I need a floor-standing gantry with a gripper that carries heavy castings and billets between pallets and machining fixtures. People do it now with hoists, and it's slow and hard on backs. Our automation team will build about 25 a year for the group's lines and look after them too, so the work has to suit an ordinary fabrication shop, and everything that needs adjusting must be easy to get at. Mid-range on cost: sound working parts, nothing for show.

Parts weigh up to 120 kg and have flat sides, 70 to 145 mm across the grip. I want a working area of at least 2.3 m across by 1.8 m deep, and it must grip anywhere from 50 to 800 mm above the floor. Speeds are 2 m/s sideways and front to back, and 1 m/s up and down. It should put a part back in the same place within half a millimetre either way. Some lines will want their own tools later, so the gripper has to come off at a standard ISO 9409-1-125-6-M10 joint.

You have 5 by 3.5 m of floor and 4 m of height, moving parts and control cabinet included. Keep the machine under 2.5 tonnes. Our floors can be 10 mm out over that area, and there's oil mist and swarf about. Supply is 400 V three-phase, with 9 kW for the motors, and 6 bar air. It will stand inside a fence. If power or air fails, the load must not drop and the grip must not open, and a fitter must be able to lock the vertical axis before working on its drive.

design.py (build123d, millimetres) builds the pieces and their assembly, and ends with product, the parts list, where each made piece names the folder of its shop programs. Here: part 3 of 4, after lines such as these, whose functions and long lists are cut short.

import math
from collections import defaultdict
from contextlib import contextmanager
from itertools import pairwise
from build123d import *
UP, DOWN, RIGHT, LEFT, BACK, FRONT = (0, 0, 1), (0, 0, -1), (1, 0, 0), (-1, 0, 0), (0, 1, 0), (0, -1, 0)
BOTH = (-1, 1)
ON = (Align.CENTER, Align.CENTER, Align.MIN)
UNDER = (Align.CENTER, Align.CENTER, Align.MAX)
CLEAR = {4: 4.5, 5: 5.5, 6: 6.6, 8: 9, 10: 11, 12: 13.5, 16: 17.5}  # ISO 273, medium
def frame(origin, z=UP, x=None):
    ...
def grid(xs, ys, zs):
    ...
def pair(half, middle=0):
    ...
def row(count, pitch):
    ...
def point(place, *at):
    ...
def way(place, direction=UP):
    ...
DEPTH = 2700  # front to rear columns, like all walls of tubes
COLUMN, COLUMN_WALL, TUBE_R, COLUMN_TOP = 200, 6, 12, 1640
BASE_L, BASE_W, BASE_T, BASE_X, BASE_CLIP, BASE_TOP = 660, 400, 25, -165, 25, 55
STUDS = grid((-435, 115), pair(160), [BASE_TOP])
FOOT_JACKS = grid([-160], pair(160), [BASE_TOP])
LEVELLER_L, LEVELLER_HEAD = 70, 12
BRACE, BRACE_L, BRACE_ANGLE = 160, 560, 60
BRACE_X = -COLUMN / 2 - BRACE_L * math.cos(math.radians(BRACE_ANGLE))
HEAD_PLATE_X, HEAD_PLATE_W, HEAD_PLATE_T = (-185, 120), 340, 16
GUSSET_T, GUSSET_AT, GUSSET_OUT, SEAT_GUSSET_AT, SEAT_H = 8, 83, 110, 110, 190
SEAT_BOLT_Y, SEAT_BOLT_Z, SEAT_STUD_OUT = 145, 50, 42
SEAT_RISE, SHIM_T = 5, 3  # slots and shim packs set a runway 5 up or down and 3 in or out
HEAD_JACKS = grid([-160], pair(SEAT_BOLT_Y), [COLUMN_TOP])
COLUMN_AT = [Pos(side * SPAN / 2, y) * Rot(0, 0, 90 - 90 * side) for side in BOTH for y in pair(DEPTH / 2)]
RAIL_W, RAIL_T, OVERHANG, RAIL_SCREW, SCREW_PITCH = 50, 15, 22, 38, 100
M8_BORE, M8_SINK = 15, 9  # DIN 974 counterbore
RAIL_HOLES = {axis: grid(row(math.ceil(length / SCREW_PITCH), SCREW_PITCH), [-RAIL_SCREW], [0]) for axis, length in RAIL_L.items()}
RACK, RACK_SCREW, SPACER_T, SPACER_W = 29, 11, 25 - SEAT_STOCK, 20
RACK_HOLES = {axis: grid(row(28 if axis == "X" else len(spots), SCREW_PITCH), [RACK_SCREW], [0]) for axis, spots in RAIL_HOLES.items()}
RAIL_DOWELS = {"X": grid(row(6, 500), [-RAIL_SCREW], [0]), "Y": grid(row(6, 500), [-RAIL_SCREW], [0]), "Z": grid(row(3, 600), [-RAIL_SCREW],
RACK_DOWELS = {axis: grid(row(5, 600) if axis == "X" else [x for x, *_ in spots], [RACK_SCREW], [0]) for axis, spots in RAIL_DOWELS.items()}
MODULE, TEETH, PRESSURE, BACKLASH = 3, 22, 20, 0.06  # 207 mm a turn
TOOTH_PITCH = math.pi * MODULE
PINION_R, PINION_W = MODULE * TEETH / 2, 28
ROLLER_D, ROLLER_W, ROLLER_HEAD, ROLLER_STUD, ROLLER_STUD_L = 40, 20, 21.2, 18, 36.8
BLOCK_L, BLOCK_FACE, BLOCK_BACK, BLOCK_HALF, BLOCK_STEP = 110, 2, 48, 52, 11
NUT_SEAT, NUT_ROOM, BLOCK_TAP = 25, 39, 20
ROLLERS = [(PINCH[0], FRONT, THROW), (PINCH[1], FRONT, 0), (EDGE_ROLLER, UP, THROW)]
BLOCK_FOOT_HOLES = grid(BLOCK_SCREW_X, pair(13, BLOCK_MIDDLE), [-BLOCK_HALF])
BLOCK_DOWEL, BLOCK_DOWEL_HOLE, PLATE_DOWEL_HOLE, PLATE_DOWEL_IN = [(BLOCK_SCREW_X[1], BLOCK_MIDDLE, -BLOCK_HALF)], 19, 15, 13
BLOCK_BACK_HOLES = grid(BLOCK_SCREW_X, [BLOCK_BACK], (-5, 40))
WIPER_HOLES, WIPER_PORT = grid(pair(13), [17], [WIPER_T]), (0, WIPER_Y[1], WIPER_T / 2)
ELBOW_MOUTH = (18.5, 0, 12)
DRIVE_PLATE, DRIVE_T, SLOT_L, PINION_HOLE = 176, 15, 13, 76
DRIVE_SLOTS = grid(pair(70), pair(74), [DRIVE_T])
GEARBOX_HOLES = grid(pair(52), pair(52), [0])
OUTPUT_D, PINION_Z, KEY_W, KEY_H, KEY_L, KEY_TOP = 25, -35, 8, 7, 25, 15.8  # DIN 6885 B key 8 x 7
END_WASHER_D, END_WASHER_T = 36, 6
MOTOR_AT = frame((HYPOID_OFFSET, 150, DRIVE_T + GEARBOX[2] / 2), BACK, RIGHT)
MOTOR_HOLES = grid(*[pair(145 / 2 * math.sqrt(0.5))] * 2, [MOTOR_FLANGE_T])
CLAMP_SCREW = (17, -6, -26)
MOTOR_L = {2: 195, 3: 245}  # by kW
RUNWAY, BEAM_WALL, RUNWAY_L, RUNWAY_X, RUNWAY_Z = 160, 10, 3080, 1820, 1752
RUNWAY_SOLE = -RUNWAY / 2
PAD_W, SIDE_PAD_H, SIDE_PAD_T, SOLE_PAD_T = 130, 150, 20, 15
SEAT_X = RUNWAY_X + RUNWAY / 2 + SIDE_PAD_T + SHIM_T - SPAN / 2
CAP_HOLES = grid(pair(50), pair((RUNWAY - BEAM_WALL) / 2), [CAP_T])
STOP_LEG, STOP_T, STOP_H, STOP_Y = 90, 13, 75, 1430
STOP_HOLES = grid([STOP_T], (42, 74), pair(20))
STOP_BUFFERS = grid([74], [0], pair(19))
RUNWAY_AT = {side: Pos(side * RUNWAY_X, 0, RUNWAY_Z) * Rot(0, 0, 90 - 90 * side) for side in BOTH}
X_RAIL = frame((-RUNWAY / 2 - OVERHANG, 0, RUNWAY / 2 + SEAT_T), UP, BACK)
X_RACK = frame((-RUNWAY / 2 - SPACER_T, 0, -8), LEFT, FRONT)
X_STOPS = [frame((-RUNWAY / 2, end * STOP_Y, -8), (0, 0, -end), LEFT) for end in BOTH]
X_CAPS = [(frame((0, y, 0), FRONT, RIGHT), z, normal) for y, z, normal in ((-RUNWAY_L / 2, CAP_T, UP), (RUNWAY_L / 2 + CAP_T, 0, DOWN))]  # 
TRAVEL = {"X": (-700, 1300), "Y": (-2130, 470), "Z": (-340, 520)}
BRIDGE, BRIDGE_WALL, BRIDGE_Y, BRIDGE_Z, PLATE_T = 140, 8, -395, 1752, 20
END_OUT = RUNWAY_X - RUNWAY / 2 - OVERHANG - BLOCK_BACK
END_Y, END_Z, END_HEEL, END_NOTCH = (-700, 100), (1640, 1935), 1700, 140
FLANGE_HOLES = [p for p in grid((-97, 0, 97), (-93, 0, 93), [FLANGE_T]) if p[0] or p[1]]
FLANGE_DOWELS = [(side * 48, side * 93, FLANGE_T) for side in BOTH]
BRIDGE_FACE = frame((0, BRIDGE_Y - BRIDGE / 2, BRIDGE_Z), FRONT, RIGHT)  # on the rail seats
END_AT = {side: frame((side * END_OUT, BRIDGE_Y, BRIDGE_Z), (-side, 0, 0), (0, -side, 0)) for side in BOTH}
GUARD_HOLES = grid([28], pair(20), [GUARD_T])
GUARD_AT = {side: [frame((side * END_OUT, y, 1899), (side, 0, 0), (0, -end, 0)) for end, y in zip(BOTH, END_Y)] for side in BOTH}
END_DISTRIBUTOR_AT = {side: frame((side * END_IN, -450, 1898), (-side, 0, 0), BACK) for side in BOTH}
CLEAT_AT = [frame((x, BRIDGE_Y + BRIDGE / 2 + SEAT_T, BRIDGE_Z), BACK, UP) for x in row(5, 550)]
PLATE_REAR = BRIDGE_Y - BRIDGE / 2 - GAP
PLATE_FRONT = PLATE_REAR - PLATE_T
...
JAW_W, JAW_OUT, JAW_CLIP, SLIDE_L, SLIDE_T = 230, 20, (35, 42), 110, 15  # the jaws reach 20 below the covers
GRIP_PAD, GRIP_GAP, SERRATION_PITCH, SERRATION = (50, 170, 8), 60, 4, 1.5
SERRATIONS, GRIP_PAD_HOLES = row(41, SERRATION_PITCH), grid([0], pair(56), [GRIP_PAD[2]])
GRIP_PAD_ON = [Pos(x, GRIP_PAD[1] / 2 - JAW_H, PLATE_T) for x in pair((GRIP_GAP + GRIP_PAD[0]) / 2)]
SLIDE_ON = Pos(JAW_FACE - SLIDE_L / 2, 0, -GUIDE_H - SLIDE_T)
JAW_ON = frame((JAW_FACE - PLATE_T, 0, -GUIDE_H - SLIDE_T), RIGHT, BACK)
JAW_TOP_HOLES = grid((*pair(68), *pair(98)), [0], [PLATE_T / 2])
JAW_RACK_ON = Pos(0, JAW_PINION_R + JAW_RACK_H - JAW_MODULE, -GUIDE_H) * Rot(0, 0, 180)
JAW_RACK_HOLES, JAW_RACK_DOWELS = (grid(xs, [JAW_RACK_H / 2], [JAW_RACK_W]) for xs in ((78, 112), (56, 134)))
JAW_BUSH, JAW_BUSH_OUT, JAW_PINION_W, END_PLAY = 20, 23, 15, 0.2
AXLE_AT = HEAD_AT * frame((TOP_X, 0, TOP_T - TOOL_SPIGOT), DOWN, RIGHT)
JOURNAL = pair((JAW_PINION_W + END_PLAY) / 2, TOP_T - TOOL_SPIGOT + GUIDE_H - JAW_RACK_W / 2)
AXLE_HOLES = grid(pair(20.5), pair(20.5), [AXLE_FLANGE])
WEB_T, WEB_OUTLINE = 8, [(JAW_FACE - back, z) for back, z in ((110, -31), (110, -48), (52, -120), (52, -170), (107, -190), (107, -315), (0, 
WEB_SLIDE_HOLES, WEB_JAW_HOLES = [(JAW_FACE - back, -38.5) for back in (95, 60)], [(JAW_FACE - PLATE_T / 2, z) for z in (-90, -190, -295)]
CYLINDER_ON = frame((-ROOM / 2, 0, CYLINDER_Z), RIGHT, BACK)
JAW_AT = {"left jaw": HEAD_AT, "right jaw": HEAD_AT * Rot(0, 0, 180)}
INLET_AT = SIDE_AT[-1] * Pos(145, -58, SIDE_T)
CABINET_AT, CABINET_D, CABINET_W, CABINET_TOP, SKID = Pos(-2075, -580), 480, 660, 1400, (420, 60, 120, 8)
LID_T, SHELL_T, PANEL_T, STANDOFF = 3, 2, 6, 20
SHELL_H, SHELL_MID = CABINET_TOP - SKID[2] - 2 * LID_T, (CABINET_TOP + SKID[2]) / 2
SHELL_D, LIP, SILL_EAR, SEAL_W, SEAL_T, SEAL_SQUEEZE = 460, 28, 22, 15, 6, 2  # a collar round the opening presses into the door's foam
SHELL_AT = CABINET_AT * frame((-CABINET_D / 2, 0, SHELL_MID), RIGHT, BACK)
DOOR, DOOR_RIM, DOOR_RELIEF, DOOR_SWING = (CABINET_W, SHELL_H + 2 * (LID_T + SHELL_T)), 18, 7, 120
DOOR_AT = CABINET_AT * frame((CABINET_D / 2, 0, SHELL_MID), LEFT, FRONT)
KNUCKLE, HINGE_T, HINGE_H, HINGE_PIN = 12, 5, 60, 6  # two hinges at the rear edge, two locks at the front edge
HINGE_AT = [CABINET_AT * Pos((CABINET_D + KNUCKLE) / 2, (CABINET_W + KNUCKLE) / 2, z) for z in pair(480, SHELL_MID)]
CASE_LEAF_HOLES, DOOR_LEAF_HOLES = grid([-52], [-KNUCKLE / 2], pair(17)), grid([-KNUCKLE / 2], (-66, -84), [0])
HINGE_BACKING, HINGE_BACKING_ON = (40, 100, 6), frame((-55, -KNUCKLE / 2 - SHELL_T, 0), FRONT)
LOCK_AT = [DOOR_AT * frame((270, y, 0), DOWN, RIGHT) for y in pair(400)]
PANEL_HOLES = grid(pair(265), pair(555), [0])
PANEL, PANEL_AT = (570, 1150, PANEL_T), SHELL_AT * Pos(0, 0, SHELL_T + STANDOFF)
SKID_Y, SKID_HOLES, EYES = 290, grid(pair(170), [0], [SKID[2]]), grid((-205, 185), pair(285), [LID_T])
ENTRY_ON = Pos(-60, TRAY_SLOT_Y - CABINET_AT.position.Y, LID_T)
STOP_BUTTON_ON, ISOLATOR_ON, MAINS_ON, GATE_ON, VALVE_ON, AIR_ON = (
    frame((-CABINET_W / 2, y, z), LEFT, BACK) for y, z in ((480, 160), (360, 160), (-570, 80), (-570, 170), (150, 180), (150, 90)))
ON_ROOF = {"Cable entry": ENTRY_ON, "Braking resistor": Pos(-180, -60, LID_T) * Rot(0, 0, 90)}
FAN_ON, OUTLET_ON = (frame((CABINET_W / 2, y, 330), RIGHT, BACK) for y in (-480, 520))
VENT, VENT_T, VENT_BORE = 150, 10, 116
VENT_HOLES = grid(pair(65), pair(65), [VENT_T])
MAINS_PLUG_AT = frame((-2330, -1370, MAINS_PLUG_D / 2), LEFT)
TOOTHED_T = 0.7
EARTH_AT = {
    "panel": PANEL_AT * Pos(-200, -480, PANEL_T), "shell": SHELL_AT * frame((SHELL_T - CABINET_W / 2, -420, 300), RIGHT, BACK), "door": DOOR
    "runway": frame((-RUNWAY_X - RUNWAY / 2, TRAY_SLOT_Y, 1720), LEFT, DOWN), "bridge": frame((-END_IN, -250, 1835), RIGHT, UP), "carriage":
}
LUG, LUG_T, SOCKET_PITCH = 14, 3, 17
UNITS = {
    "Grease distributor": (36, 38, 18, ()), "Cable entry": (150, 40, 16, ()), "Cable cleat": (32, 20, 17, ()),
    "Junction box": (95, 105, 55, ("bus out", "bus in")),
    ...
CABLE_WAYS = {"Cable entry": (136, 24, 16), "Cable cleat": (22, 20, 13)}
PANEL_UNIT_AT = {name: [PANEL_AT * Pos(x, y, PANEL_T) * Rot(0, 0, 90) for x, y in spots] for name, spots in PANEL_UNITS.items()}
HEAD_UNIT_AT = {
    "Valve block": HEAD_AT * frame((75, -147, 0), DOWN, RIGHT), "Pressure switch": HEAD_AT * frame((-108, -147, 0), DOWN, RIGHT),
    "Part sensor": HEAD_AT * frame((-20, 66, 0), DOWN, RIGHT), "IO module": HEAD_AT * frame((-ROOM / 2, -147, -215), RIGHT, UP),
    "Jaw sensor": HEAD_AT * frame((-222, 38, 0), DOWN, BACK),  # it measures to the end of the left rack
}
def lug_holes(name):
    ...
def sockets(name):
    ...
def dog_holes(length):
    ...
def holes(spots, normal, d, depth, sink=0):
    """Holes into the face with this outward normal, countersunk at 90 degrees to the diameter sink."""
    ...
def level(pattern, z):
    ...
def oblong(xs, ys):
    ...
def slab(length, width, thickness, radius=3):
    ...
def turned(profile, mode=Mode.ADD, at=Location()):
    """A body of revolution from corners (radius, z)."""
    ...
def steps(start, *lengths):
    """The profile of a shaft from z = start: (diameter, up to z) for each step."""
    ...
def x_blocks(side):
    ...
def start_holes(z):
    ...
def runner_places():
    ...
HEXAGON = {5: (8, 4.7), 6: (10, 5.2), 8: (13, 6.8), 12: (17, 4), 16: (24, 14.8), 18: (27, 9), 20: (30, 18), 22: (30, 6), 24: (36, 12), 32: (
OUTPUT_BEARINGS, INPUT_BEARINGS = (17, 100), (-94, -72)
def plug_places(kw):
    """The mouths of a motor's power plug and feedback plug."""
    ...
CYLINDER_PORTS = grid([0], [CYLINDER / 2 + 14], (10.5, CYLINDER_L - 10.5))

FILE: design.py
def make_earth_lug():
    with BuildPart() as lug:
        Cylinder(6, 1, align=ON)
        Box(14, 7, 1, align=(Align.MIN, Align.CENTER, Align.MIN))
        with Locations((16, 0)):
            Box(10, 7, 7, align=ON)
        Hole(3.2)
    return lug.part

def louvre():
    slab(VENT, VENT, VENT_T, 6)
    with Locations(*grid(row(7, 11), [0], [0])):
        Box(7, 80, VENT_T, align=ON, mode=Mode.SUBTRACT)
    holes(VENT_HOLES, UP, CLEAR[5], VENT_T)


def make_air_outlet():
    with BuildPart() as outlet:
        louvre()
    return outlet.part


def make_filter_fan():
    with BuildPart() as fan:
        louvre()
        turned(oblong((VENT_BORE / 2 - 4, VENT_BORE / 2 - 1), (-36, 0)))
        with Locations((0, 0, -36)):
            Cylinder(20, 28, align=ON)
            with PolarLocations(0, 2, angular_range=180):
                Box(VENT_BORE - 5, 6, 4, align=ON)
    return fan.part


def make_conduit_elbow():
    with BuildPart() as elbow:
        turned(steps(-11, (CONDUIT_THREAD, 0), (56, 66)))
        turned(steps(0, (48, 55)), at=frame((0, 0, 36), RIGHT))
        holes([(0, 0, -11)], DOWN, 26, 64)
        holes([(55, 0, 36)], RIGHT, 24, 55)
    return elbow.part


def panel_switch(knob):
    with BuildPart() as switch:
        turned(steps(-45, (20, -14), (22, 0), *knob))
    return switch.part


def make_stop_button():
    return panel_switch([(60, 2), (28, 20), (40, 34)])


def make_isolator():
    return panel_switch([(64, 8), (44, 32)])


def make_unit(name):
    length, width, height, names = UNITS[name]
    with BuildPart() as unit:
        slab(length, width, height, 2)
        Box(length + 2 * LUG, min(width - 4, 40), LUG_T, align=ON)
        holes(lug_holes(name), UP, CLEAR[5], LUG_T)
        if names:
            with Locations(*sockets(name).values()):
                Box(14, 14, 8, align=UNDER)
        if height > 80 and width > 40:  # cooling slots
            with Locations(*grid(row(5, length / 6), pair(width / 2), [height / 2])):
                Box(length / 14, 4, 0.6 * height, mode=Mode.SUBTRACT)
        if name in CABLE_WAYS:
            Box(*CABLE_WAYS[name], align=ON, mode=Mode.SUBTRACT)
    return unit.part


# ---------------------------------------------------------------- putting it together

AT, BODIES, STEPS = defaultdict(list), defaultdict(list, frame=[]), [[]]
JOINS, JOINTS, COUPLES, LOOPS, STOPS, MOTORS = [], [], [], [], [], {}
CARRIED = {"X": ("frame", "bridge", BACK), "Y": ("bridge", "carriage", RIGHT), "Z": ("carriage", "mast", UP)}


def listed(vector):
    return [round(v, 4) for v in vector]


def enter(name, at, body):
    AT[name].append(at)
    BODIES[body].append(f"{name}-{len(AT[name])}")
    return BODIES[body][-1]


def bring(names, come, travel):
    STEPS[-1].append({"put": names, "from": listed(come), "travel": travel})
    return names


def by_way_of(*moves):
    """The last step takes these straight moves, counted from its place outward."""
    STEPS[-1][-1] = {"put": STEPS[-1][-1]["put"], "path": list(moves)}


def fit(name, places, body, come=UP, travel=40):
    """Copies of a piece, each brought in along come in its own frame."""
    batches, names = defaultdict(list), []
    for at in places:
        names.append(enter(name, at, body))
        batches[tuple(listed(way(at, come)))].append(names[-1])
    for direction, batch in batches.items():
        bring(batch, direction, travel)
    return names


def fit_one(name, at, body, come=UP, travel=40, **joined):
    (copy,) = fit(name, [at], body, come, travel)
    JOINS.extend([copy, other, how] for how, others in joined.items() for other in others)
    return copy


def fasten(name, places, pattern, body, normal=UP, lift=0, travel=None):
    length = int(name.rpartition("x")[2]) if "x" in name.split()[-1] else 25
    return fit(name, [at * frame(spot, normal) * Pos(0, 0, lift) for at in places for spot in pattern], body, travel=travel or length + 5)


def fasten_singly(name, places, pattern, *rest, **more):
    for at in places:
        for spot in pattern:
            fasten(name, [at], [spot], *rest, **more)


def dowel(name, at, pattern, body, into, depth):
    JOINS.extend([pin, into, "press"] for pin in fasten(name, [at], pattern, body, lift=-depth))


def fit_unit(name, places, body, screw="Cap screw M5x10"):
    names = fit(name, places, body)
    fasten(screw, places, lug_holes(name), body)
    return names


@contextmanager
def group(name, come, travel):
    STEPS.append([])
    yield
    built = STEPS.pop()
    STEPS[-1].append({"group": name, "steps": built})
    bring(["@" + name], come, travel)


def spin(name, on, at, **more):
    JOINTS.append({"name": name, "type": "hinge", "on": on, "moves": name, "at": listed(at.position), "axis": listed(way(at)), **more})
    return name


def build_column(number, at):
    fit_one("Floor pad", at, "frame")
    fasten("Stud M16x250", [at], level(STUDS, 255), "frame", travel=30)
    with group(f"column {number}", UP, 260):  # MAG fillet welds
        base = fit_one("Base plate", at * Pos(0, 0, BASE_TOP - BASE_T), "frame")
        column = fit_one("Column", at * Pos(0, 0, BASE_TOP), "frame", weld=[base])
        fit_one("Brace", at * frame((BRACE_X, 0, BASE_TOP), FRONT, RIGHT) * Rot(0, 0, BRACE_ANGLE), "frame", BACK, weld=[base, column])
        under = COLUMN_TOP - HEAD_PLATE_T
        head = fit_one("Head plate", at * Pos(0, 0, under), "frame", weld=[column])
        for name, turn in (("Long gusset", 90), ("Short gusset", 180), ("Long gusset", 270)):
            for y in pair(GUSSET_AT, -GUSSET_T / 2):
                fit_one(name, at * Rot(0, 0, turn) * frame((COLUMN / 2, y, under), BACK, RIGHT), "frame", RIGHT, 80, weld=[column, head])
        seat = fit_one("Beam seat", at * frame((SEAT_X, 0, COLUMN_TOP), RIGHT, BACK), "frame", BACK, weld=[head])
        for y in pair(SEAT_GUSSET_AT, GUSSET_T / 2):
            fit_one("Seat gusset", at * frame((SEAT_X + HEAD_PLATE_T, y, COLUMN_TOP), FRONT, RIGHT), "frame", BACK, 200, weld=[seat, head])
    screw_top = BASE_T + LEVELLER_L + LEVELLER_HEAD
    fasten("Nut M24", [at], STUDS, "frame", travel=210)
    fasten("Levelling screw", [at], level(STUDS, BASE_T + LEVELLER_L), "frame", travel=240)
    fasten("Washer M16", [at], level(STUDS, screw_top), "frame", travel=160)
    fasten("Nut M16", [at], level(STUDS, screw_top + 3), "frame", travel=160)
    fasten("Nut M20", [at], FOOT_JACKS, "frame")
    fasten("Hexagon bolt M20x90", [at], level(FOOT_JACKS, BASE_T + 90), "frame")
    fasten("Nut M16", [at], level(HEAD_JACKS, under), "frame", DOWN, travel=200)
    fasten("Hexagon bolt M16x70", [at], level(HEAD_JACKS, RUNWAY_Z + RUNWAY_SOLE - SOLE_PAD_T - 70), "frame", DOWN)


def build_runway(side, name):
    at = RUNWAY_AT[side]
    pads = [at * frame((RUNWAY / 2, y, 0), RIGHT, BACK) for y in pair(DEPTH / 2)]
    with group(name + " runway", UP, 220):
        beam = fit_one(name.title() + " runway", at, "frame")
        for pad, y in zip(pads, pair(DEPTH / 2)):
            fit_one("Side pad", pad, "frame", weld=[beam])
            fit_one("Sole pad", at * frame((0, y, RUNWAY_SOLE), DOWN, RIGHT), "frame", weld=[beam])
        seat = fit_one("Rail seat", at * X_RAIL, "frame", weld=[beam])
        spacer = fit_one("Rack spacer", at * X_RACK, "frame", weld=[beam])
        fit_one("X rail", at * X_RAIL, "frame")
        fasten("Cap screw M8x35", [at * X_RAIL], RAIL_HOLES["X"], "frame", lift=RAIL_T)
        dowel("Dowel 8x30", at * X_RAIL, RAIL_DOWELS["X"], "frame", seat, 15)
        fit_one("X rack", at * X_RACK, "frame")
        fasten("Cap screw M8x35", [at * X_RACK], RACK_HOLES["X"], "frame", lift=RACK - M8_SINK)
        dowel("Dowel 8x30", at * X_RACK, RACK_DOWELS["X"], "frame", spacer, 15)
        for cap, face, normal in X_CAPS:
            fit_one("Runway cap", at * cap, "frame", normal)
            fasten("Button screw M4x16", [at * cap], level(CAP_HOLES, face), "frame", normal)
        stops = [at * stop for stop in X_STOPS]
        fit("Stop angle", stops, "frame", RIGHT)
        fasten("Cap screw M8x25", stops, STOP_HOLES, "frame", RIGHT)
        for stop in stops:
            buffers = fasten("Small buffer", [stop], STOP_BUFFERS, "frame", FRONT)
            STOPS.append({"joint": "X", "at": TRAVEL["X"][stop.position.Y > 0], "between": [name.title() + " end plate-1", buffers[0]]})
        fasten("Nut M8", stops, STOP_BUFFERS, "frame", BACK, STOP_T)
        if side < 0:
            build_flags("X", "frame")
            build_earth("runway", "frame")
    fit("Seat shim", [pad * Pos(0, 0, SIDE_PAD_T) for pad in pads], "frame", BACK, SIDE_PAD_H + 20)
    studs = grid(pair(SEAT_BOLT_Y), pair(SEAT_BOLT_Z), [SIDE_PAD_T + SHIM_T + HEAD_PLATE_T])
    fasten("Stud M16x80", pads, studs, "frame", lift=SEAT_STUD_OUT, travel=45)
    fasten("Washer M16", pads, studs, "frame", travel=50)
    fasten("Nut M16", pads, studs, "frame", lift=3, travel=50)


def wiper_place(hand, block):
    return block * frame((-hand * BLOCK_L / 2, 0, 0), (-hand, 0, 0), (0, 0, hand))


def elbow_place(hand, block):
    """The fitting on a wiper; its mouth looks the way of the block's foot."""
    return wiper_place(hand, block) * frame(WIPER_PORT, BACK, (-hand, 0, 0))


def build_block(axis, hand, at, body, rail_copy):
    number = len(AT["Wiper felt"]) + 1
    with group(f"roller block {number}", way(at, BACK), 40):
        block = fit_one("Left roller block" if hand > 0 else "Right roller block", at, body)
        for k, ((x, y, z), normal, throw) in enumerate(ROLLERS, 3 * number - 2):
            fixed = normal == UP and rail_copy == "Y rack rail-1"  # behind the lift drive
            place = at * frame((hand * (x + throw if fixed else x), y, z), normal, (hand, 0, 0))
            kind = "Eccentric" if throw and not fixed else "Roller"
            if fixed:
                fit_one("Roller bush", place, body, press=[block])
            roller = spin(f"roller {k}", body, place * Pos(0, 0, ROLLER_HEAD / 2))
            _, tyre = bring([enter(kind + " stud", place, body), enter(kind + " ring", place, roller)], way(place), 70)
            COUPLES.append({"follows": roller, "drive": axis, "between": [tyre, rail_copy], "friction": True})
            fasten("Nut M18", [place], [(0, 0, -NUT_SEAT)], body, DOWN)
        wiper = wiper_place(hand, at)
        fit_one("Wiper felt", wiper, body)
        with group(f"wiper {number}", way(wiper), 40):
            fit_one("Wiper housing", wiper, body)
            fit_one("Grease elbow", elbow_place(hand, at), body)
        fasten("Cap screw M5x25", [wiper], WIPER_HOLES, body)


def mesh(name, wheel, copy, at):
    """A wheel of this drive rolls on its rack."""
    axis, rack_at = name[0], RACK_AT[name]
    along = way(rack_at, RIGHT).dot(Vector(CARRIED[axis][2])) * (-1 if axis == "Z" else 1)
    ratio = -along * way(rack_at).dot(way(at)) * 360 / (TEETH * TOOTH_PITCH)
    COUPLES.append({"follows": wheel, "drive": axis, "ratio": round(ratio, 4), "between": [copy, f"{axis} rack-{2 if name == 'X right' else 1}"]})


def build_felt_gear(name, body):
    at = FELT_AT[name]
    wheel = spin(name + " felt gear", body, at * Pos(0, 0, 30))
    mesh(name, wheel, bring([enter("Felt gear axle", at, body), enter("Felt gear", at, wheel)], way(at), 20)[1], at)


def build_drive(name, body):
    at, shaft, plate = DRIVE_AT[name], PINION_AT[name], DRIVE_PLATE_AT[name]
    size, kw, ratio = ("Lift", 3, 10) if name == "Z" else ("Travel", 2, 5)
    motor, length = at * MOTOR_AT * Rot(0, 0, DRIVES[name][4]), MOTOR_L[kw]
    output, rotor = spin(name + " pinion", body, shaft * Pos(0, 0, 70)), spin(name + " rotor", body, motor)
    with group(name + " drive", way(at), 80):
        fit_one("Drive plate", plate, body)
        gears = bring([
            enter(size + " gearbox input", at * MOTOR_AT, rotor), enter(size + " gearbox output", shaft, output),
            *[enter(f"{size} gearbox {part}", at, body) for part in ("housing", "seal", "cover", "cover seal")],
            *[enter(size + " gearbox output bearing", at * Pos(0, 0, z), body) for z in OUTPUT_BEARINGS],
            *[enter(size + " gearbox input bearing", motor * Pos(0, 0, z), body) for z in INPUT_BEARINGS]], way(at), 90)
        fasten("Countersunk screw M8x30", [at], GEARBOX_HOLES, body, DOWN)
        fit_one("Key", shaft, output, RIGHT, 10)
        wheel = shaft * frame((0, 0, PINION_Z), DOWN, RIGHT)
        mesh(name, output, fit_one("Pinion", wheel, output), shaft)
        fit_one("End washer", wheel * Pos(0, 0, PINION_W), output)
        fasten("Countersunk screw M8x25", [wheel], [(0, 0, PINION_W + END_WASHER_T)], output)
        servo = bring([
            enter(size + " motor stator", motor, body), enter(size + " motor rotor", at * MOTOR_AT, rotor), enter(size + " motor housing", motor, body),
            enter(size + " motor brake", motor * Pos(0, 0, length - 64), body), enter(size + " motor encoder", motor * Pos(0, 0, length - 32), body),
            *[enter(size + " motor bearing", motor * Pos(0, 0, z), body) for z in (2, length - 83)]], way(motor), 60)
        fasten("Cap screw M8x25", [motor], MOTOR_HOLES, body)
        fasten("Cap screw M5x20", [at * MOTOR_AT], [CLAMP_SCREW], rotor, FRONT, travel=70)
    JOINS.append([gears[0], servo[1], "clamp"])
    COUPLES.append({"follows": rotor, "drive": output, "ratio": ratio, "between": gears[:2], "unit": True})
    MOTORS[name] = servo[:2]
    fasten("Washer M8", [plate], DRIVE_SLOTS, body, travel=130)
    fasten_singly("Cap screw M8x30", [plate], DRIVE_SLOTS, body, lift=1.6)


def build_rails(axis, body, seat):
    first, second = RAIL_AT[axis]
    fit_one(axis + " rack rail", first, body)
    fit_one(axis + " rack", RACK_AT[axis], body)
    fasten("Cap screw M8x50", [RACK_AT[axis]], RACK_HOLES[axis], body, lift=RACK - M8_SINK)
    dowel("Dowel 8x50", first, RAIL_DOWELS[axis], body, seat, 10)
    fit_one(axis + " rail", second, body)
    if axis == "Z":
        fasten("Cap screw M8x20", [second], RAIL_HOLES[axis], body, lift=RAIL_T - M8_SINK)
    else:
        fasten("Cap screw M8x35", [second], RAIL_HOLES[axis], body, lift=RAIL_T)
        dowel("Dowel 8x30", second, RAIL_DOWELS[axis], body, seat, 15)
    build_flags(axis, body)


def build_flags(axis, body):
    name, screw = {"X": ("Runway flag", "M5x25"), "Y": ("Switch flag", "M5x25"), "Z": ("Mast flag", "M5x16")}[axis]
    fit(name, FLAG_AT[axis], body)
    fasten("Countersunk screw " + screw, FLAG_AT[axis], FLAG_HOLES[axis], body)


def build_switches(axis, body):
    fit("Limit switch", SWITCH_AT[axis], body, DOWN, SWITCH_L)
    fasten("Nut M12", SWITCH_AT[axis], [(0, 0, -PLATE_T)], body, DOWN)


def build_earth(name, body, sheet=0):
    at = EARTH_AT[name]
    fit_one("Toothed washer", at, body, travel=50)
    fit_one("Earth lug", at * Pos(0, 0, TOOTHED_T), body, travel=50)
    if sheet:
        fasten("Button screw M6x10", [at], [(0, 0, -sheet)], body, DOWN)
        fasten("Nut M6", [at], [(0, 0, TOOTHED_T + 1)], body, travel=50)
    else:
        fasten("Button screw M6x10", [at], [(0, 0, TOOTHED_T + 1)], body)


def build_buffers(axis, body):
    fit("Buffer block", BUFFER_BLOCK_AT[axis], body)
    fasten("Cap screw M8x55", BUFFER_BLOCK_AT[axis], dog_holes(BUFFER_BLOCK_L), body, lift=-LUG_SINK)
    return fasten("Large buffer", BUFFER_BLOCK_AT[axis], [(0, 0, BUFFER_Z)], body, RIGHT)


def build_dogs(axis, body, buffers):
    dogs = fit("Stop dog", DOG_AT[axis], body)
    fasten("Cap screw M8x50", DOG_AT[axis], dog_holes(DOG_L), body, lift=-LUG_SINK)
    STOPS.extend({"joint": axis, "at": end, "between": [striker, struck]} for end, striker, struck in zip(TRAVEL[axis], dogs, buffers))


def build_guides(axis):
    for k, (hand, at) in enumerate(BLOCKS[axis]):
        build_block(axis, hand, at, "carriage", axis + (" rack rail-1" if k < 2 else " rail-1"))


def screw_blocks(blocks, pattern, normal, body):
    fit("Countersunk screw M8x35", [at * frame(spot, normal) * Pos(0, 0, PLATE_T) for hand, at in blocks for spot in handed(pattern, hand)], body)


def build_bridge():
    for side, name, rail_copy in ((-1, "left", "X rail-1"), (1, "right", "X rail-2")):
        for hand, at in x_blocks(side):
            build_block("X", hand, at, "bridge", rail_copy)
        with group(name + " end carriage", (-side, 0, 0), 80):
            fit_one(name.title() + " end plate", END_AT[side], "bridge")
            build_felt_gear("X " + name, "bridge")
            fit("Rail guard", GUARD_AT[side], "bridge")
            fasten("Cap screw M6x16", GUARD_AT[side], GUARD_HOLES, "bridge")
            if side < 0:
                build_switches("X", "bridge")
                build_earth("bridge", "bridge")
        screw_blocks(x_blocks(side), BLOCK_BACK_HOLES, BACK, "bridge")
    flanges = [END_AT[side] * Pos(0, 0, PLATE_T) for side in BOTH]
    with group("bridge beam", UP, 320):
        beam = fit_one("Bridge beam", BRIDGE_FACE, "bridge")
        seat = fit_one("Bridge seat", BRIDGE_FACE, "bridge", weld=[beam])
        for at in flanges:
            fit_one("Bridge flange", at, "bridge", DOWN, weld=[beam, seat])
        build_rails("Y", "bridge", seat)
    for at, plate in zip(flanges, ("Left end plate-1", "Right end plate-1")):
        dowel("Dowel 10x30", at, FLANGE_DOWELS, "bridge", plate, 30)
    fasten_singly("Cap screw M12x35", flanges, FLANGE_HOLES, "bridge")
    for name in ("X left", "X right"):
        build_drive(name, "bridge")
    fit_unit("Grease distributor", END_DISTRIBUTOR_AT.values(), "bridge")
    fit_unit("Cable cleat", CLEAT_AT, "bridge")
    return build_buffers("Y", "bridge")


def build_carriage(bridge_buffers):
    build_guides("Y")
    with group("carriage plate", FRONT, 90):
        plate = fit_one("Carriage plate", CARRIAGE_AT, "carriage")
        for hand, at in BLOCKS["Y"] + BLOCKS["Z"]:
            dowel("Dowel 10x30", at, handed(BLOCK_DOWEL, hand), "carriage", plate, PLATE_DOWEL_IN)
        build_dogs("Y", "carriage", bridge_buffers)
        buffers = build_buffers("Z", "carriage")
        fit_one("Securing block", SECURING_AT, "carriage")
        fasten("Cap screw M8x50", [SECURING_AT], SECURING_HOLES, "carriage", lift=-LUG_SINK)
        fasten("Nut M16", [SECURING_AT], level([SECURING_SPOT], -PLATE_T), "carriage", DOWN)
        fasten("Hexagon bolt M16x110", [SECURING_AT], [SECURING_SPOT], "carriage", DOWN, 110)
        for name in "YZ":
            build_felt_gear(name, "carriage")
            build_switches(name, "carriage")
        build_earth("carriage", "carriage")
    screw_blocks(BLOCKS["Y"], BLOCK_FOOT_HOLES, DOWN, "carriage")
    fit_one("Lubricator shelf", SHELF_AT, "carriage", BACK)
    fasten("Countersunk screw M6x35", [SHELF_AT], SHELF_HOLES, "carriage", FRONT, PLATE_T)
    with group("mast tube", FRONT, 150):
        build_rails("Z", "mast", fit_one("Mast", MAST_AT, "mast"))
        build_dogs("Z", "mast", buffers)
        build_guides("Z")
    screw_blocks(BLOCKS["Z"], BLOCK_FOOT_HOLES, DOWN, "carriage")
    build_drive("Y", "carriage")
    fit_one("Mesh adjuster", ADJUSTER_AT, "carriage")
    fasten("Cap screw M6x25", [ADJUSTER_AT], ADJUSTER_HOLES, "carriage")
    reach = DRIVE_AT["Y"].position.Z - DRIVE_PLATE / 2 - ADJUSTER_AT.position.Z
    fasten("Nut M6", [ADJUSTER_AT], [(0, -ADJUSTER[1] / 2, DRIVE_T / 2)], "carriage", FRONT)
    fasten("Hexagon bolt M6x55", [ADJUSTER_AT], [(0, reach - 55, DRIVE_T / 2)], "carriage", FRONT)
    build_drive("Z", "carriage")
    fasten("Lubricator", [SHELF_AT], [LUBRICATOR_SPOT], "carriage")
    fit_one("Junction plate", JUNCTION_AT, "carriage", BACK, 120)
    fasten("Cap screw M6x16", [JUNCTION_AT], JUNCTION_HOLES, "carriage")
    fit_unit("Junction box", [JUNCTION_AT * JUNCTION_BOX], "carriage", "Cap screw M5x8")
    fit_unit("Grease distributor", DISTRIBUTOR_AT, "carriage")
    fit_one("Axis sign", SIGN_AT, "carriage", glue=[plate])
    fit_one("Hoist eye", HOIST_EYE_AT["carriage"], "carriage")
    fasten("Large buffer", [CARRIAGE_AT], [BUMPER_SPOT], "carriage", FRONT)


def build_head():
    cap = fit_one("Mast cap", MAST_CAP_AT, "mast")
    fit_one("Mast grommet", MAST_CAP_AT, "mast", snap=[cap])
    fasten("Cap screw M5x20", [MAST_CAP_AT], MAST_CAP_HOLES, "mast")
    fit("Adapter cheek", CHEEK_AT, "mast")
    fasten("Countersunk screw M10x35", CHEEK_AT, CHEEK_HOLES, "mast")
    fit_one("Hoist eye", HOIST_EYE_AT["mast"], "mast")
    foot = fit_one("Adapter foot", FOOT_AT, "mast", DOWN)
    fasten("Countersunk screw M10x40", CHEEK_AT, CHEEK_FOOT_HOLES, "mast", FRONT, FOOT[2])
    fit_one("Conduit elbow", ELBOW_AT, "mast")
    fit_one("Dowel 10x50", FOOT_AT * frame(TOOL_DOWEL[0], DOWN) * Pos(0, 0, -17), "mast", press=[foot])
    fit_one("Tool flange", FOOT_AT * Pos(0, 0, -TOOL_T), "mast", DOWN)
    fit_one("Top plate", HEAD_AT, "mast", DOWN)
    fasten("Cap screw M10x55", [FOOT_AT], TOOL_HOLES, "mast", DOWN, TOOL_T + TOP_T)
    fit_one("Pinion axle", AXLE_AT, "mast")
    fasten("Countersunk screw M8x30", [AXLE_AT], AXLE_HOLES, "mast")
    hub = AXLE_AT * Pos(0, 0, JOURNAL[0] + END_PLAY / 2)
    wheel = spin("jaw pinion", "mast", hub * Pos(0, 0, JAW_PINION_W / 2))
    with group("bushed pinion", DOWN, 40):
        pinion = fit_one("Jaw pinion", hub, wheel)
        fit_one("Jaw bush", hub, wheel, press=[pinion])
    fit_one("End washer", AXLE_AT * Pos(0, 0, JOURNAL[1]), "mast")
    fasten("Countersunk screw M8x25", [AXLE_AT], [(0, 0, JOURNAL[1] + END_WASHER_T)], "mast")
    per_degree = -JAW_TEETH * JAW_PITCH / 360
    COUPLES.append({"follows": wheel, "drive": "left jaw", "ratio": round(1 / per_degree, 5), "between": [pinion, "Jaw rack-1"]})
    COUPLES.append({"follows": "right jaw", "drive": wheel, "ratio": round(per_degree, 5), "between": ["Jaw rack-2", pinion]})
    fit("Guide rail", GUIDE_AT, "mast")
    fasten("Cap screw M5x20", GUIDE_AT, GUIDE_HOLES, "mast")
    for jaw, at in JAW_AT.items():
        fit("Guide runner", [at * runner for runner in runner_places()], jaw, LEFT, 180)
    for name in ("Part sensor", "Jaw sensor"):
        fit_unit(name, [HEAD_UNIT_AT[name]], "mast")
    for (jaw, at), side in zip(JAW_AT.items(), BOTH):
        with group(jaw + " frame", DOWN, 60):
            slide = fit_one("Jaw slide", at * SLIDE_ON, jaw)
            dowel("Dowel 10x30", at * JAW_RACK_ON, level(JAW_RACK_DOWELS, 0), jaw, slide, SLIDE_T)
            fit_one("Jaw rack", at * JAW_RACK_ON, jaw)
            fasten("Countersunk screw M8x30", [at * JAW_RACK_ON], JAW_RACK_HOLES, jaw)
            fit_one("Jaw", at * JAW_ON, jaw, FRONT)
            fasten("Countersunk screw M8x30", [at * JAW_ON], JAW_TOP_HOLES, jaw, BACK, SLIDE_T)
            for y, normal, come in ((-JAW_W / 2, FRONT, UP), (JAW_W / 2 + WEB_T, BACK, DOWN)):
                fit_one("Jaw web", at * frame((0, y, 0), FRONT, RIGHT), jaw, come)
                fasten("Cap screw M6x20", [at], [(x, 0, z) for x, z in WEB_SLIDE_HOLES + WEB_JAW_HOLES], jaw, normal, JAW_W / 2 + WEB_T)
            pads = [at * JAW_ON * pad for pad in GRIP_PAD_ON]
            fit("Grip pad", pads, jaw)
            fasten("Countersunk screw M6x25", pads, GRIP_PAD_HOLES, jaw, lift=-SERRATION)
        if side > 0:  # its rack passes over the left jaw, and goes into mesh from the side
            by_way_of([0, -6, 0], [70, 0, 0], [0, 0, -60])
        fasten("Cap screw M5x20", [at * runner for runner in runner_places()], RUNNER_HOLES, jaw, lift=SLIDE_T)
        cylinder = at * CYLINDER_ON
        with group(jaw + " side", way(SIDE_AT[side]), 200):
            fit_one("Left side plate" if side < 0 else "Right side plate", SIDE_AT[side], "mast")
            MOTORS[jaw] = bring([enter("Cylinder body", cylinder, "mast"), enter("Cylinder rod", cylinder * Pos(0, 0, STROKE), jaw)], way(cylinder), 30)
            fasten("Button screw M10x25", [cylinder], CYLINDER_HOLES, "mast", DOWN, SIDE_T)
            if side < 0:
                fit_unit("IO module", [HEAD_UNIT_AT["IO module"]], "mast")
                fit_one("Conduit gland", INLET_AT, "mast")
        fasten("Countersunk screw M6x25", [SIDE_AT[side]], SIDE_TOP_HOLES, "mast", BACK, TOP_T)
        fasten("Countersunk screw M12x35", [cylinder], [(0, 0, CYLINDER_L + ROD_OUT + STROKE + PLATE_T)], jaw)
        JOINTS.append({"name": jaw, "type": "slide", "on": "mast", "moves": jaw, "at": listed(cylinder.position), "axis": [side, 0, 0], "range": [0, STROKE]})
        STOPS.extend({"joint": jaw, "at": end, "between": MOTORS[jaw][::-1]} for end in (0, STROKE))
    for name in ("Valve block", "Pressure switch"):
        fit_unit(name, [HEAD_UNIT_AT[name]], "mast")
    ties = [HEAD_AT * Rot(turn, 0, 0) * Pos(0, (TIE - SIDE_W) / 2, z * sense) for turn, sense in ((0, 1), (180, -1)) for z in TIE_Z]
    fit("Tie bar", ties, "mast", FRONT)
    fasten("Cap screw M6x25", SIDE_AT.values(), TIE_HOLES, "mast")
    for name, (_, _, screws_at) in COVERS.items():
        y, face, normal = (SIDE_W / 2 + COVER_T, 0, DOWN) if name == "Rear cover" else (-SIDE_W / 2, COVER_T, UP)
        at = HEAD_AT * frame((0, y, 0), FRONT, RIGHT)
        fit_one(name, at, "mast", normal)
        fasten("Button screw M5x10", [at], grid(screws_at, TIE_Z, [face]), "mast", normal)


def build_tray(axis, body, brackets, pattern, normal, screw, tray_screws):
    fasten(screw, brackets, pattern, body, normal)
    for name, at in TRAYS[axis]:
        fit_one(name, at, body, travel=100)
    fasten("Button screw M5x8", brackets, tray_screws, body, lift=TRAY_T)

def build_chain_carriers():
    for number, at in enumerate(X_BRACKET_AT, 1):
        with group(f"tray bracket {number}", UP, 40):
            bracket = fit_one("X tray bracket", at, "frame")
            fit_one("X tray web", at * frame((0, X_BRACKET[2] / 2 + X_BRACKET[1], 0), FRONT, RIGHT), "frame", DOWN, weld=[bracket])
    build_tray("X", "frame", X_BRACKET_AT, X_BRACKET_HOLES, RIGHT, "Cap screw M8x16", X_TRAY_SCREWS)
    fit_one("Tray grommet", X_TRAY_AT * Pos(0, TRAY_SLOT_Y), "frame", snap=["X front tray-1"])
    fit_one("Tow arm", ARM_AT, "bridge", BACK, 100)
    fasten("Cap screw M8x40", [ARM_AT], ARM_HOLES, "bridge", RIGHT, PLATE_T)
    fasten("Stud M8x200", [X_TOW_AT], level([TIE_ROD], 185), "bridge", travel=20)
    fit("Nut M8", [X_TOW_AT * Pos(TIE_ROD) * Pos(0, 0, -X_TOW[1] - HEXAGON[8][1])], "bridge")
    for name, at, body, come, pattern, screw in (
        ("X tow bracket", X_TOW_AT, "bridge", UP, X_TOW_HOLES, "Cap screw M8x20"), ("Y tow bracket", Y_TOW_AT, "carriage", RIGHT, Y_TOW_HOLES, "Cap screw M8x20"),
        ("Chain post", POST_AT, "carriage", RIGHT, POST_HOLES, "Cap screw M8x20"), ("Chain backing", BACKING_AT, "carriage", UP, BACKING_HOLES, "Button screw M6x10"),
        ("Z tow bracket", Z_TOW_AT, "mast", UP, Z_TOW_HOLES, "Cap screw M6x12"),
    ):
        fit_one(name, at, body, come)
        fasten_singly(screw, [at], pattern, body, come)
    fasten("Nut M8", [X_TOW_AT], [TIE_ROD], "bridge")
    fit("Y tray bracket", Y_BRACKET_AT, "bridge")
    build_tray("Y", "bridge", Y_BRACKET_AT, Y_BRACKET_HOLES, UP, "Cap screw M6x16", Y_TRAY_SCREWS)


def bends(angles):
    return [b - a for a, b in pairwise([0, *angles])]


def link_bodies(axis):
    return [CHAINS[axis][3], *(f"{axis} link {k}" for k in range(2, len(LINK_AT[axis])))]


def build_chain(axis):
    start, _, _, fixed, moving = CHAINS[axis]
    *places, last = LINK_AT[axis]
    bodies = link_bodies(axis)
    for on, body, at, bend in zip(bodies, bodies[1:], places[1:], bends(headings(axis))[1:]):
        spin(body, on, at * Rot(90, 0, 0), limp=True, range=[limit - bend for limit in LINK_SWING])
    LOOPS.append({"between": [bodies[-1], moving], "at": listed(last.position), "axis": listed(way(last, BACK))})
    links = [enter("Chain start", start, fixed), *[enter("Chain link", at, body) for at, body in zip(places, bodies)], enter("Chain end", CHAIN_END_AT[axis], moving)]
    bring(links[:1], way(start), 100)
    fasten("Button screw M6x12" if axis == "Z" else "Button screw M6x16", [start], handed(END_LINK_HOLES, -1), fixed)
    if axis != "Z":
        fasten("Nut M6", [start], start_holes(-LINK_FLOOR - TRAY_T), fixed, DOWN, travel=15)
    STEPS[-1].extend({"put": [link], "in_place": "opened"} for link in links[1:])  # a link's cheeks spring over its neighbour's studs
    fasten("Button screw M6x12", [CHAIN_END_AT[axis]], END_LINK_HOLES, moving)


ROOF_AT = CABINET_AT * Pos(0, 0, CABINET_TOP - LID_T)


def through_door(spot):
    """The last step lies behind the door's frame: its way in leads through the opening."""
    step = STEPS[-1][-1]
    by_way_of(listed(Vector(step["from"]) * step["travel"]), [0, round(CABINET_AT.position.Y - spot.Y), 0], [CABINET_D, 0, 0])


def build_cabinet():
    skids = [CABINET_AT * Pos(0, y) for y in pair(SKID_Y)]
    fit("Cabinet skid", skids, "frame")
    with group("cabinet case", LEFT, 600):  # TIG corner seams
        floor = fit_one("Cabinet floor", CABINET_AT * Pos(0, 0, SKID[2]), "frame")
        shell = fit_one("Cabinet shell", SHELL_AT, "frame", BACK, weld=[floor])
        for at in HINGE_AT:
            fit_one("Hinge backing", at * HINGE_BACKING_ON, "frame", weld=[shell])
        sills = [fit_one("Cabinet sill", SHELL_AT * Rot(0, 0, turn) * Pos(LIP - SHELL_H / 2, 0, SHELL_D - SHELL_T), "frame", DOWN, 25, weld=[shell]) for turn in (90, -90)]
        JOINS.append([sills[0], floor, "weld"])
        fit_one("Cabinet roof", ROOF_AT, "frame", weld=[shell, sills[1]])
    for skid in skids:
        fasten("Cap screw M8x12", [skid], SKID_HOLES, "frame", lift=LID_T, travel=50)
        through_door(skid.position)
    fasten("Eye bolt", [ROOF_AT], EYES, "frame")
    for spot in level(EYES, 0):
        fasten("Nut M8", [ROOF_AT], [spot], "frame", DOWN, travel=40)
        through_door(point(ROOF_AT, *spot))
    for name, at, sheet in (*((name, ROOF_AT * on, LID_T) for name, on in ON_ROOF.items()), ("Air service unit", SHELL_AT * AIR_ON, SHELL_T)):
        fit_unit(name, [at], "frame", "Cap screw M5x12")
        fasten("Nut M5", [at], level(lug_holes(name), -sheet), "frame", DOWN, travel=50)
    for name, on in (("Filter fan", FAN_ON), ("Air outlet", OUTLET_ON)):
        fit_one(name, SHELL_AT * on, "frame", travel=50)
        fasten("Cap screw M5x20", [SHELL_AT * on], VENT_HOLES, "frame")
        fasten("Nut M5", [SHELL_AT * on], level(VENT_HOLES, -SHELL_T), "frame", DOWN, travel=60)
    build_earth("shell", "frame", SHELL_T)
    for name, on in (("Stop button", STOP_BUTTON_ON), ("Isolator", ISOLATOR_ON), ("Cable gland", MAINS_ON), ("Panel socket", GATE_ON), ("Panel socket", VALVE_ON)):
        fit_one(name, SHELL_AT * on, "frame", travel=50)
        fasten("Nut M32" if on is MAINS_ON else "Nut M22", [SHELL_AT * on], [(0, 0, -SHELL_T)], "frame", DOWN, travel=50)
    fasten("Standoff", [SHELL_AT], level(PANEL_HOLES, SHELL_T), "frame")
    fasten("Button screw M6x10", [SHELL_AT], PANEL_HOLES, "frame", DOWN)
    fit_one("Mounting panel", PANEL_AT, "frame", travel=500)
    fasten("Button screw M6x12", [PANEL_AT], PANEL_HOLES, "frame", lift=PANEL_T)
    build_earth("panel", "frame")
    for name, places in PANEL_UNIT_AT.items():
        fit_unit(name, places, "frame", "Cap screw M5x8")


def build_door():
    locks = dict(zip(("lower lock", "upper lock"), LOCK_AT))
    spin("door", "frame", HINGE_AT[0], range=[0, DOOR_SWING], after=dict.fromkeys(locks, 90), holds_by="hand")
    with group("door leaf", RIGHT, 90):
        door = fit_one("Cabinet door", DOOR_AT, "door", DOWN)
        build_earth("door", "door", SHELL_T)
        for at in HINGE_AT:
            leaves = bring([enter("Hinge door leaf", at, "door"), enter("Hinge case leaf", at, "frame")], RIGHT, 80)
        STOPS.append({"joint": "door", "at": DOOR_SWING, "between": leaves})
        fasten("Button screw M6x16", HINGE_AT, DOOR_LEAF_HOLES, "door", RIGHT, HINGE_T)
        fasten("Nut M6", HINGE_AT, DOOR_LEAF_HOLES, "door", LEFT, SHELL_T)
        for name, at in locks.items():
            parts = [enter("Lock cam", at, name), enter("Lock body", at, "door")]
            bring(parts[1:], way(at), 30)
            fasten("Nut M22", [at], [(0, 0, -SHELL_T)], "door", DOWN)
            bring(parts[:1], way(at, DOWN), 40)
            spin(name, "door", at, range=[0, 90], holds_by=parts)
            STOPS.extend({"joint": name, "at": end, "between": parts} for end in (0, 90))
        fit_one("Door seal", DOOR_AT * Pos(0, 0, SHELL_T), "door", glue=[door])
    by_way_of([0, 17, 0], [90, 0, 0])
    fasten("Button screw M6x16", HINGE_AT, CASE_LEAF_HOLES, "frame", BACK, HINGE_T)


def build():
    for (axis, (on, moves, along)), at in zip(CARRIED.items(), (BRIDGE_FACE, CARRIAGE_AT, MAST_FACE)):
        JOINTS.append({"name": axis, "type": "slide", "on": on, "moves": moves, "at": listed(at.position), "axis": along, "range": TRAVEL[axis]})
    build_cabinet()
    build_door()
    for number, at in enumerate(COLUMN_AT, 1):
        build_column(number, at)
    build_runway(-1, "left")
    build_runway(1, "right")
    build_carriage(build_bridge())
    build_head()
    build_chain_carriers()
    for axis in CHAINS:
        build_chain(axis)
    fit_one("Mains plug", MAINS_PLUG_AT, "frame")


def copies(name, piece):
    return [at * piece for at in AT[name]]


# ---------------------------------------------------------------- a working cycle


def rolled(axis, travel):
    """The turn of each pin of a chain when its axis has travelled so far."""
    drawn = headings(axis)
    span = lambda angles: [LINK * sum(f(math.radians(a)) for a in angles) for f in (math.cos, math.sin)]
    reach, height = span(drawn)
    first, width = CHAINS[axis][1], BEND_LINKS
    for _ in range(40):
        angles = [180 * min(1, max(0, (k + 0.5 - first) / width)) for k in range(len(drawn))]
        x, z = span(angles)
        first, width = first + (reach + travel - x) / (2 * LINK), width + (height - z) / LINK
    return {pin: round(now - then, 2) for pin, now, then in zip(link_bodies(axis), bends(angles), bends(drawn))}


def cycle():
    """Lower, grip, lift, cross the cell, lower, let go and rise."""
    moves = [({"Z": 60, "jaw": STROKE}, 0.5), ({"Z": -320}, 0.8), ({"jaw": 10}, 0.4), ({"Z": 260}, 1), ({"X": 800, "Y": -1600}, 1.8), ({"Z": -320}, 1), ({"jaw": STROKE}, 0.4), ({"Z": 0}, 0.7)]
    now, poses = dict.fromkeys(("X", "Y", "Z", "jaw"), 0), []
    for goal, seconds in moves:
        count = math.ceil(max(abs(value - now[axis]) for axis, value in goal.items()) / 40)
        for k in range(1, count + 1):
            eased = (1 - math.cos(math.pi * k / count)) / 2
            poses.append(({axis: round(value + (goal.get(axis, value) - value) * eased, 1) for axis, value in now.items()}, seconds / count))
        now = poses[-1][0]
    turns = [{pin: angle for axis in CHAINS for pin, angle in rolled(axis, pose[axis]).items()} for pose, _ in poses]
    bending = [pin for pin in turns[0] if any(turn[pin] for turn in turns)]
    return [{"move": {**{axis: pose[axis] for axis in CHAINS}, "left jaw": pose["jaw"], **{pin: turn[pin] for pin in bending}}, "seconds": round(seconds, 3), "steady": True}
            for (pose, seconds), turn in zip(poses, turns)]


# ---------------------------------------------------------------- cables and hoses

POWER, FEEDBACK, BUS, AIR, SENSOR = (10, "#d9641e plastic"), (7, "#2c6e3f plastic"), (7, "#a02c28 plastic"), (8, "#9a9a96 plastic"), (5, "black rubber")
MAINS, WIRING, SIGNAL, HOSE, GREASE, CONDUIT = (17, "black rubber"), (8, "black plastic"), (4, "blue plastic"), (6, "#b8b8b0 plastic"), (4, "#77776f plastic"), (42, "black plastic")
EARTH = (5, "#8fb82a plastic")
TIER = 6  # in the X chain the motor cables lie this far under the middle, the others over it


def run(body, *corners, radius=45, at=Location()):
    """Points and directions along straight legs with rounded corners."""
    corners = [point(at, *c) for c in corners]
    legs = [b - a for a, b in pairwise(corners)]
    room = [leg.length * (0.95 if k in (0, len(legs) - 1) else 0.48) for k, leg in enumerate(legs)]
    marks = [(corners[0], legs[0])]
    for k, (before, after) in enumerate(pairwise(legs)):
        cut = min(radius, room[k], room[k + 1])
        marks += [(corners[k + 1] - before.normalized() * cut, before), (corners[k + 1] + after.normalized() * cut, after)]
    return [[body, listed(p), listed(d.normalized())] for p, d in [*marks, (corners[-1], legs[-1])]]


def through_chain(axis, lane, tier=0):
    return [[body, listed(point(at, LINK / 2, lane, tier)), listed(way(at, RIGHT))] for body, at in zip(link_bodies(axis), LINK_AT[axis])]


def into_chain(axis, lane, before=0, tier=0):
    return point(CHAINS[axis][0], -END_LINK - before, lane, tier)


def out_of_chain(axis, lane, beyond=0, tier=0):
    return point(LINK_AT[axis][-1], END_LINK + beyond, lane, tier)


def lug(name, out=0):
    return point(EARTH_AT[name], 21 + out, 0, TOOTHED_T + 3.5)


def switch_tail(axis, number, out=0):
    return point(SWITCH_AT[axis][number], 0, 0, SWITCH_OUT - SWITCH_L - out)


def socket(name, label, copy=0, out=0):
    return point(AT[name][copy] * Pos(0, 0, out), *sockets(name)[label])


def plug(drive, number, out=0):
    motor = DRIVE_AT[drive] * MOTOR_AT * Rot(0, 0, DRIVES[drive][4])
    return point(motor * plug_places(3 if drive == "Z" else 2)[number], 0, 0, out)


def through_roof(source, lane, tier):
    """From a socket in the cabinet up through the cable entry."""
    entry, ahead = point(ROOF_AT * ENTRY_ON, -1.25 * lane, -tier, 0), socket(*source)
    x = PANEL_AT.position.X + 290 - lane / 2
    return [ahead, (x, ahead.Y, ahead.Z), (x, ahead.Y, 1250), entry - (0, 0, 80), entry + (0, 0, 130)]


def to_bridge(source, lane, tier=-TIER):
    """Up from the cabinet, through the tray and along the X chain; the air stays outside the cabinet."""
    start, outside = into_chain("X", lane, tier=tier), socket(*source, out=45)
    rise = [socket(*source), outside, (outside.X, outside.Y, 1530)] if source[0] == "Air service unit" else through_roof(source, lane, tier)
    return run("frame", *rise, (start.X, TRAY_SLOT_Y - tier, 1720), (start.X, TRAY_SLOT_Y - tier, start.Z), start, radius=35) + through_chain("X", lane, tier)


def over_runway(lane, y, z, tier=-TIER):
    turn = out_of_chain("X", lane, 90 + lane, tier)
    return [out_of_chain("X", lane, tier=tier), turn, (-1915, turn.Y, turn.Z), (-1730, y, z)]


def to_carriage(source, x_lane, y_lane, tier=-TIER):
    start = into_chain("Y", y_lane)
    return to_bridge(source, x_lane, tier) + run("bridge", *over_runway(x_lane, start.Y, start.Z, tier), start) + through_chain("Y", y_lane)


def motor_cables():
    lines = []
    for k, (kind, label) in enumerate(((POWER, "motor"), (FEEDBACK, "encoder"))):
        step, z, lanes = 9 * k, BRIDGE_Z + 4 - 9 * k, row(8, 12)[k::2]
        left = [*over_runway(lanes[0], -150 - step, 1952), (-1545, -150 - step, 1952), plug("X left", k, 230), plug("X left", k)]
        behind = [(-1450, -120 + step, 1952), (-1330, -120 + step, z), (-1200, -308, z), (1250, -308, z)]
        right = [*over_runway(lanes[1], -170 - step, 1975), (-1600, -150 + step, 1975), *behind, plug("X right", k, 260), plug("X right", k)]
        lines += [(kind, to_bridge(("Servo drive", label, copy), lanes[copy]) + run("bridge", *route)) for copy, route in enumerate((left, right))]
        lane, x, y = 12 - 12 * k, 502, plug("Y", k).Y
        loop = [out_of_chain("Y", lane), out_of_chain("Y", lane, 330), (x, -380, 2110 + 12 * k), (x, y, 2070 + 12 * k), (x, y, plug("Y", k, 170).Z), plug("Y", k, 170), plug("Y", k)]
        lines.append((kind, to_carriage(("Servo drive", label, 2), lanes[2], lane) + run("carriage", *loop)))
        lane = -16 - 12 * k
        dip = [out_of_chain("Y", lane), out_of_chain("Y", lane, 90), (930, -290 + lane, 2110), plug("Z", k, 160), plug("Z", k)]
        lines.append((kind, to_carriage(("Servo drive", label, 3), lanes[3], lane) + run("carriage", *dip)))
    return lines


def conduit_way():
    return [point(ELBOW_AT, 55, 0, 36), point(ELBOW_AT, 100, 0, 36), *map(Vector, CONDUIT_LOOP), point(INLET_AT, 0, 0, 100), point(INLET_AT, 0, 0, 34)]


def to_head(lane, *onward):
    """Along the Z chain, down the mast and through the conduit."""
    aside = Vector(0, 0, lane / 3)
    turn, top, foot = out_of_chain("Z", lane, 50 + lane), point(MAST_CAP_AT, lane, 0, 60 - lane), point(ELBOW_AT, 0, 0, -MAST / 2) + aside
    knee, *inside = (p + aside for p in (point(ELBOW_AT, 0, 0, 36), *conduit_way()))
    return (through_chain("Z", lane) + run("mast", out_of_chain("Z", lane), turn, top, foot, knee, inside[0], radius=26)
            + run("mast", *inside, radius=CONDUIT_BEND)[1:-1] + run("mast", inside[-1], *onward, radius=26))


def head_lines():
    head = lambda x, y, z: point(HEAD_AT, x, y, z)
    bus = to_carriage(("Motion controller", "field"), -20, 40, TIER) + run("carriage", out_of_chain("Y", 40), out_of_chain("Y", 40, 330), socket("Junction box", "bus in", out=190), socket("Junction box", "bus in"))
    air = to_carriage(("Air service unit", "out"), -5, 27, TIER) + run("carriage", out_of_chain("Y", 27), out_of_chain("Y", 27, 208), (830, -410, 2135), into_chain("Z", -14, 55), into_chain("Z", -14))
    lines = [
        (BUS, bus),
        (BUS, run("carriage", socket("Junction box", "bus out"), socket("Junction box", "bus out", out=47), into_chain("Z", 14, 64), into_chain("Z", 14))
         + to_head(14, head(-170, -146, -53), socket("IO module", "bus", out=31), socket("IO module", "bus"))),
        (AIR, air + to_head(-14, head(-125, -146, -63))),
        (CONDUIT, run("mast", *conduit_way(), radius=CONDUIT_BEND)),
        (AIR, run("mast", socket("Pressure switch", "air"), socket("Pressure switch", "air", out=40), socket("Valve block", "air", out=110), socket("Valve block", "air"))),
        (SENSOR, run("mast", socket("Pressure switch", "signal"), socket("Pressure switch", "signal", out=87), socket("IO module", "pressure"))),
        (SENSOR, run("mast", socket("Valve block", "coils"), socket("Valve block", "coils", out=45), head(120, -158, -241), socket("IO module", "valve", out=40), socket("IO module", "valve"))),
        (SENSOR, run("mast", socket("Part sensor", "signal"), socket("Part sensor", "signal", out=25), head(-20, -136, -73), head(-20, -136, -267),
                     socket("IO module", "part", out=40), socket("IO module", "part"))),
        (SENSOR, run("mast", socket("Jaw sensor", "signal"), socket("Jaw sensor", "signal", out=25), head(-222, -130, -100), head(-160, -132, -130),
                     socket("IO module", "jaws", out=45), socket("IO module", "jaws"))),
    ]
    for side, cylinder, name in zip(BOTH, AT["Cylinder body"], ("left", "right")):
        for k, (port, stroke) in enumerate(zip(CYLINDER_PORTS, ("close", "open"))):
            mouth, valve = point(cylinder, *port), socket("Valve block", f"{name} {stroke}")
            z = HEAD_AT.position.Z - 135 - 15 * k
            lines.append((HOSE, run("mast", valve, (valve.X, valve.Y, z), (head(side * (200 - 15 * k), 0, 0).X, valve.Y, z), (mouth.X, mouth.Y, z), mouth, radius=25)))
    return lines


def switch_cables():
    lines = []
    for k, lane in enumerate((20, 30)):
        above = switch_tail("X", k, 18)
        down = [*over_runway(lane, above.Y, 2000, TIER), (above.X, above.Y, 1960), above, switch_tail("X", k)]
        lines.append(to_bridge(("Safety controller", "switches"), lane, TIER) + run("bridge", *down))
        box, x = point(JUNCTION_AT * JUNCTION_BOX, -47, 20 * k - 40, 25), 800 + 7 * k
        behind = [switch_tail("Z", k), switch_tail("Z", k, 22), (x, -495, switch_tail("Z", k).Z - 20), (x, -518, 1700), (x, -518, 1815), (760, -518, 1875), (720, -470, 1910), (662, -470, 1930), (662, box.Y, box.Z), box]
        x = 944 + 6 * k
        ahead = [switch_tail("Y", k), switch_tail("Y", k, 20), (x, -572, Y_SWITCH_Z + 50), (x, -551, 1840), (x, -551, 2035), (840, -535, 2035), (830, -470, 2040), (668, -470, 2050), (668, box.Y, box.Z + 40), box + (0, 0, 40)]
        lines += [run("carriage", *behind, radius=20), run("carriage", *ahead, radius=20)]
    lines.append(run("carriage", (0, -8, 138), (0, -8, 157), at=SHELF_AT * Pos(LUBRICATOR_SPOT)))
    return [(SENSOR, line) for line in lines]


def grease_lines():
    """Fluid grease to every wiper and felt gear: the lubricator feeds the carriage, a gun the end carriages. The rollers are greased through their studs."""
    front, rear, (low, high) = PLATE_FRONT - 4, PLATE_REAR + 4, pair(CARRIAGE_H / 2 + 12, CARRIAGE_Z)
    outlet = point(SHELF_AT, *LUBRICATOR_SPOT[:2], 0)
    into_axle = lambda name: [point(FELT_AT[name], 0, 0, z) for z in (-PLATE_T - 9, -14)]

    def to_wiper(axis, *corners):
        elbow = min((elbow_place(*block) * Pos(ELBOW_MOUTH) for block in BLOCKS[axis]), key=lambda at: (at.position - corners[-1]).length)
        return [*corners, point(elbow, 29, 0, 0), elbow.position]

    routes = [
        [outlet, outlet - (0, 0, 25), (outlet.X, front, 1872), (800, front, 1880), (1010, front, 1880), (1030, front, 1830), (1072, front, 1838), (1072, front, 1850)],
        [(1056, front - 5, 1850), (1056, front - 5, 1803), (FELT_AT["Y"].position.X, front - 5, 1803), *into_axle("Y")],
        [(1080, front, 1888), (1080, front, high), (1080, rear + 5, high), (1080, rear + 5, 1912), (998, rear + 5, 1906), (998, rear + 5, FELT_AT["Z"].position.Z), *into_axle("Z")],
        to_wiper("Y", (1060, front, 1850), (1060, front, 1795), (790, front, 1795), (790, front, 1660), (700, front - 10, 1660), (562, front, 1660), (535, front, 1520), (545, -500, 1510), (594, rear, 1560)),
        to_wiper("Z", (1060, front, 1888), (1060, front, 2013)),
        to_wiper("Z", (1070, front, 1888), (1070, front, high), (830, front, high)),
        [(1084, front, 1850), (1084, front, 1812), (1172, front, 1812), (1172, rear, 1780), (1150, rear, 1545), (900, rear + 8, 1520), (878, rear + 8, 1520)],
        to_wiper("Z", (850, rear, 1501), (850, rear, low), (780, front, low - 10)),
        to_wiper("Z", (870, rear, 1501), (870, rear, low), (1016, front, low - 10)),
        to_wiper("Y", (872, rear, 1539), (872, rear, 1556), (1123, rear, 1556)),
        to_wiper("Y", (860, rear, 1539), (860, rear, 1615), (940, rear, 1615), (940, rear, 1675), (1012, rear, 1675), (1012, rear, 1815), (1123, rear, 1815)),
        to_wiper("Y", (848, rear, 1539), (848, rear, 1570), (725, rear, 1570), (725, rear, 1815), (594, rear, 1815)),
    ]
    lines = [run("carriage", *route, radius=15) for route in routes]
    for (side, at), drive in zip(END_DISTRIBUTOR_AT.items(), ("X left", "X right")):
        (inner, y, z), outer, top = point(at, 0, 0, 9), side * (END_OUT + 6), END_Z[1] + 20
        over = lambda y: [(inner, y, z + 19), (inner, y, top), (outer, y, top)]
        lines += [run("bridge", *route, radius=15) for route in (
            to_wiper("X", *over(y - 8), (outer, -647, 1940)),
            to_wiper("X", *over(y + 8), (outer, y + 8, 1852), (outer, -95, 1852), (outer, -95, 1925), (outer, 40, 1925)),
            [(inner, y, z - 19), (inner, y + 15, 1869), (inner, FELT_AT[drive].position.Y, 1869), *into_axle(drive)])]
    return [(GREASE, line) for line in lines]
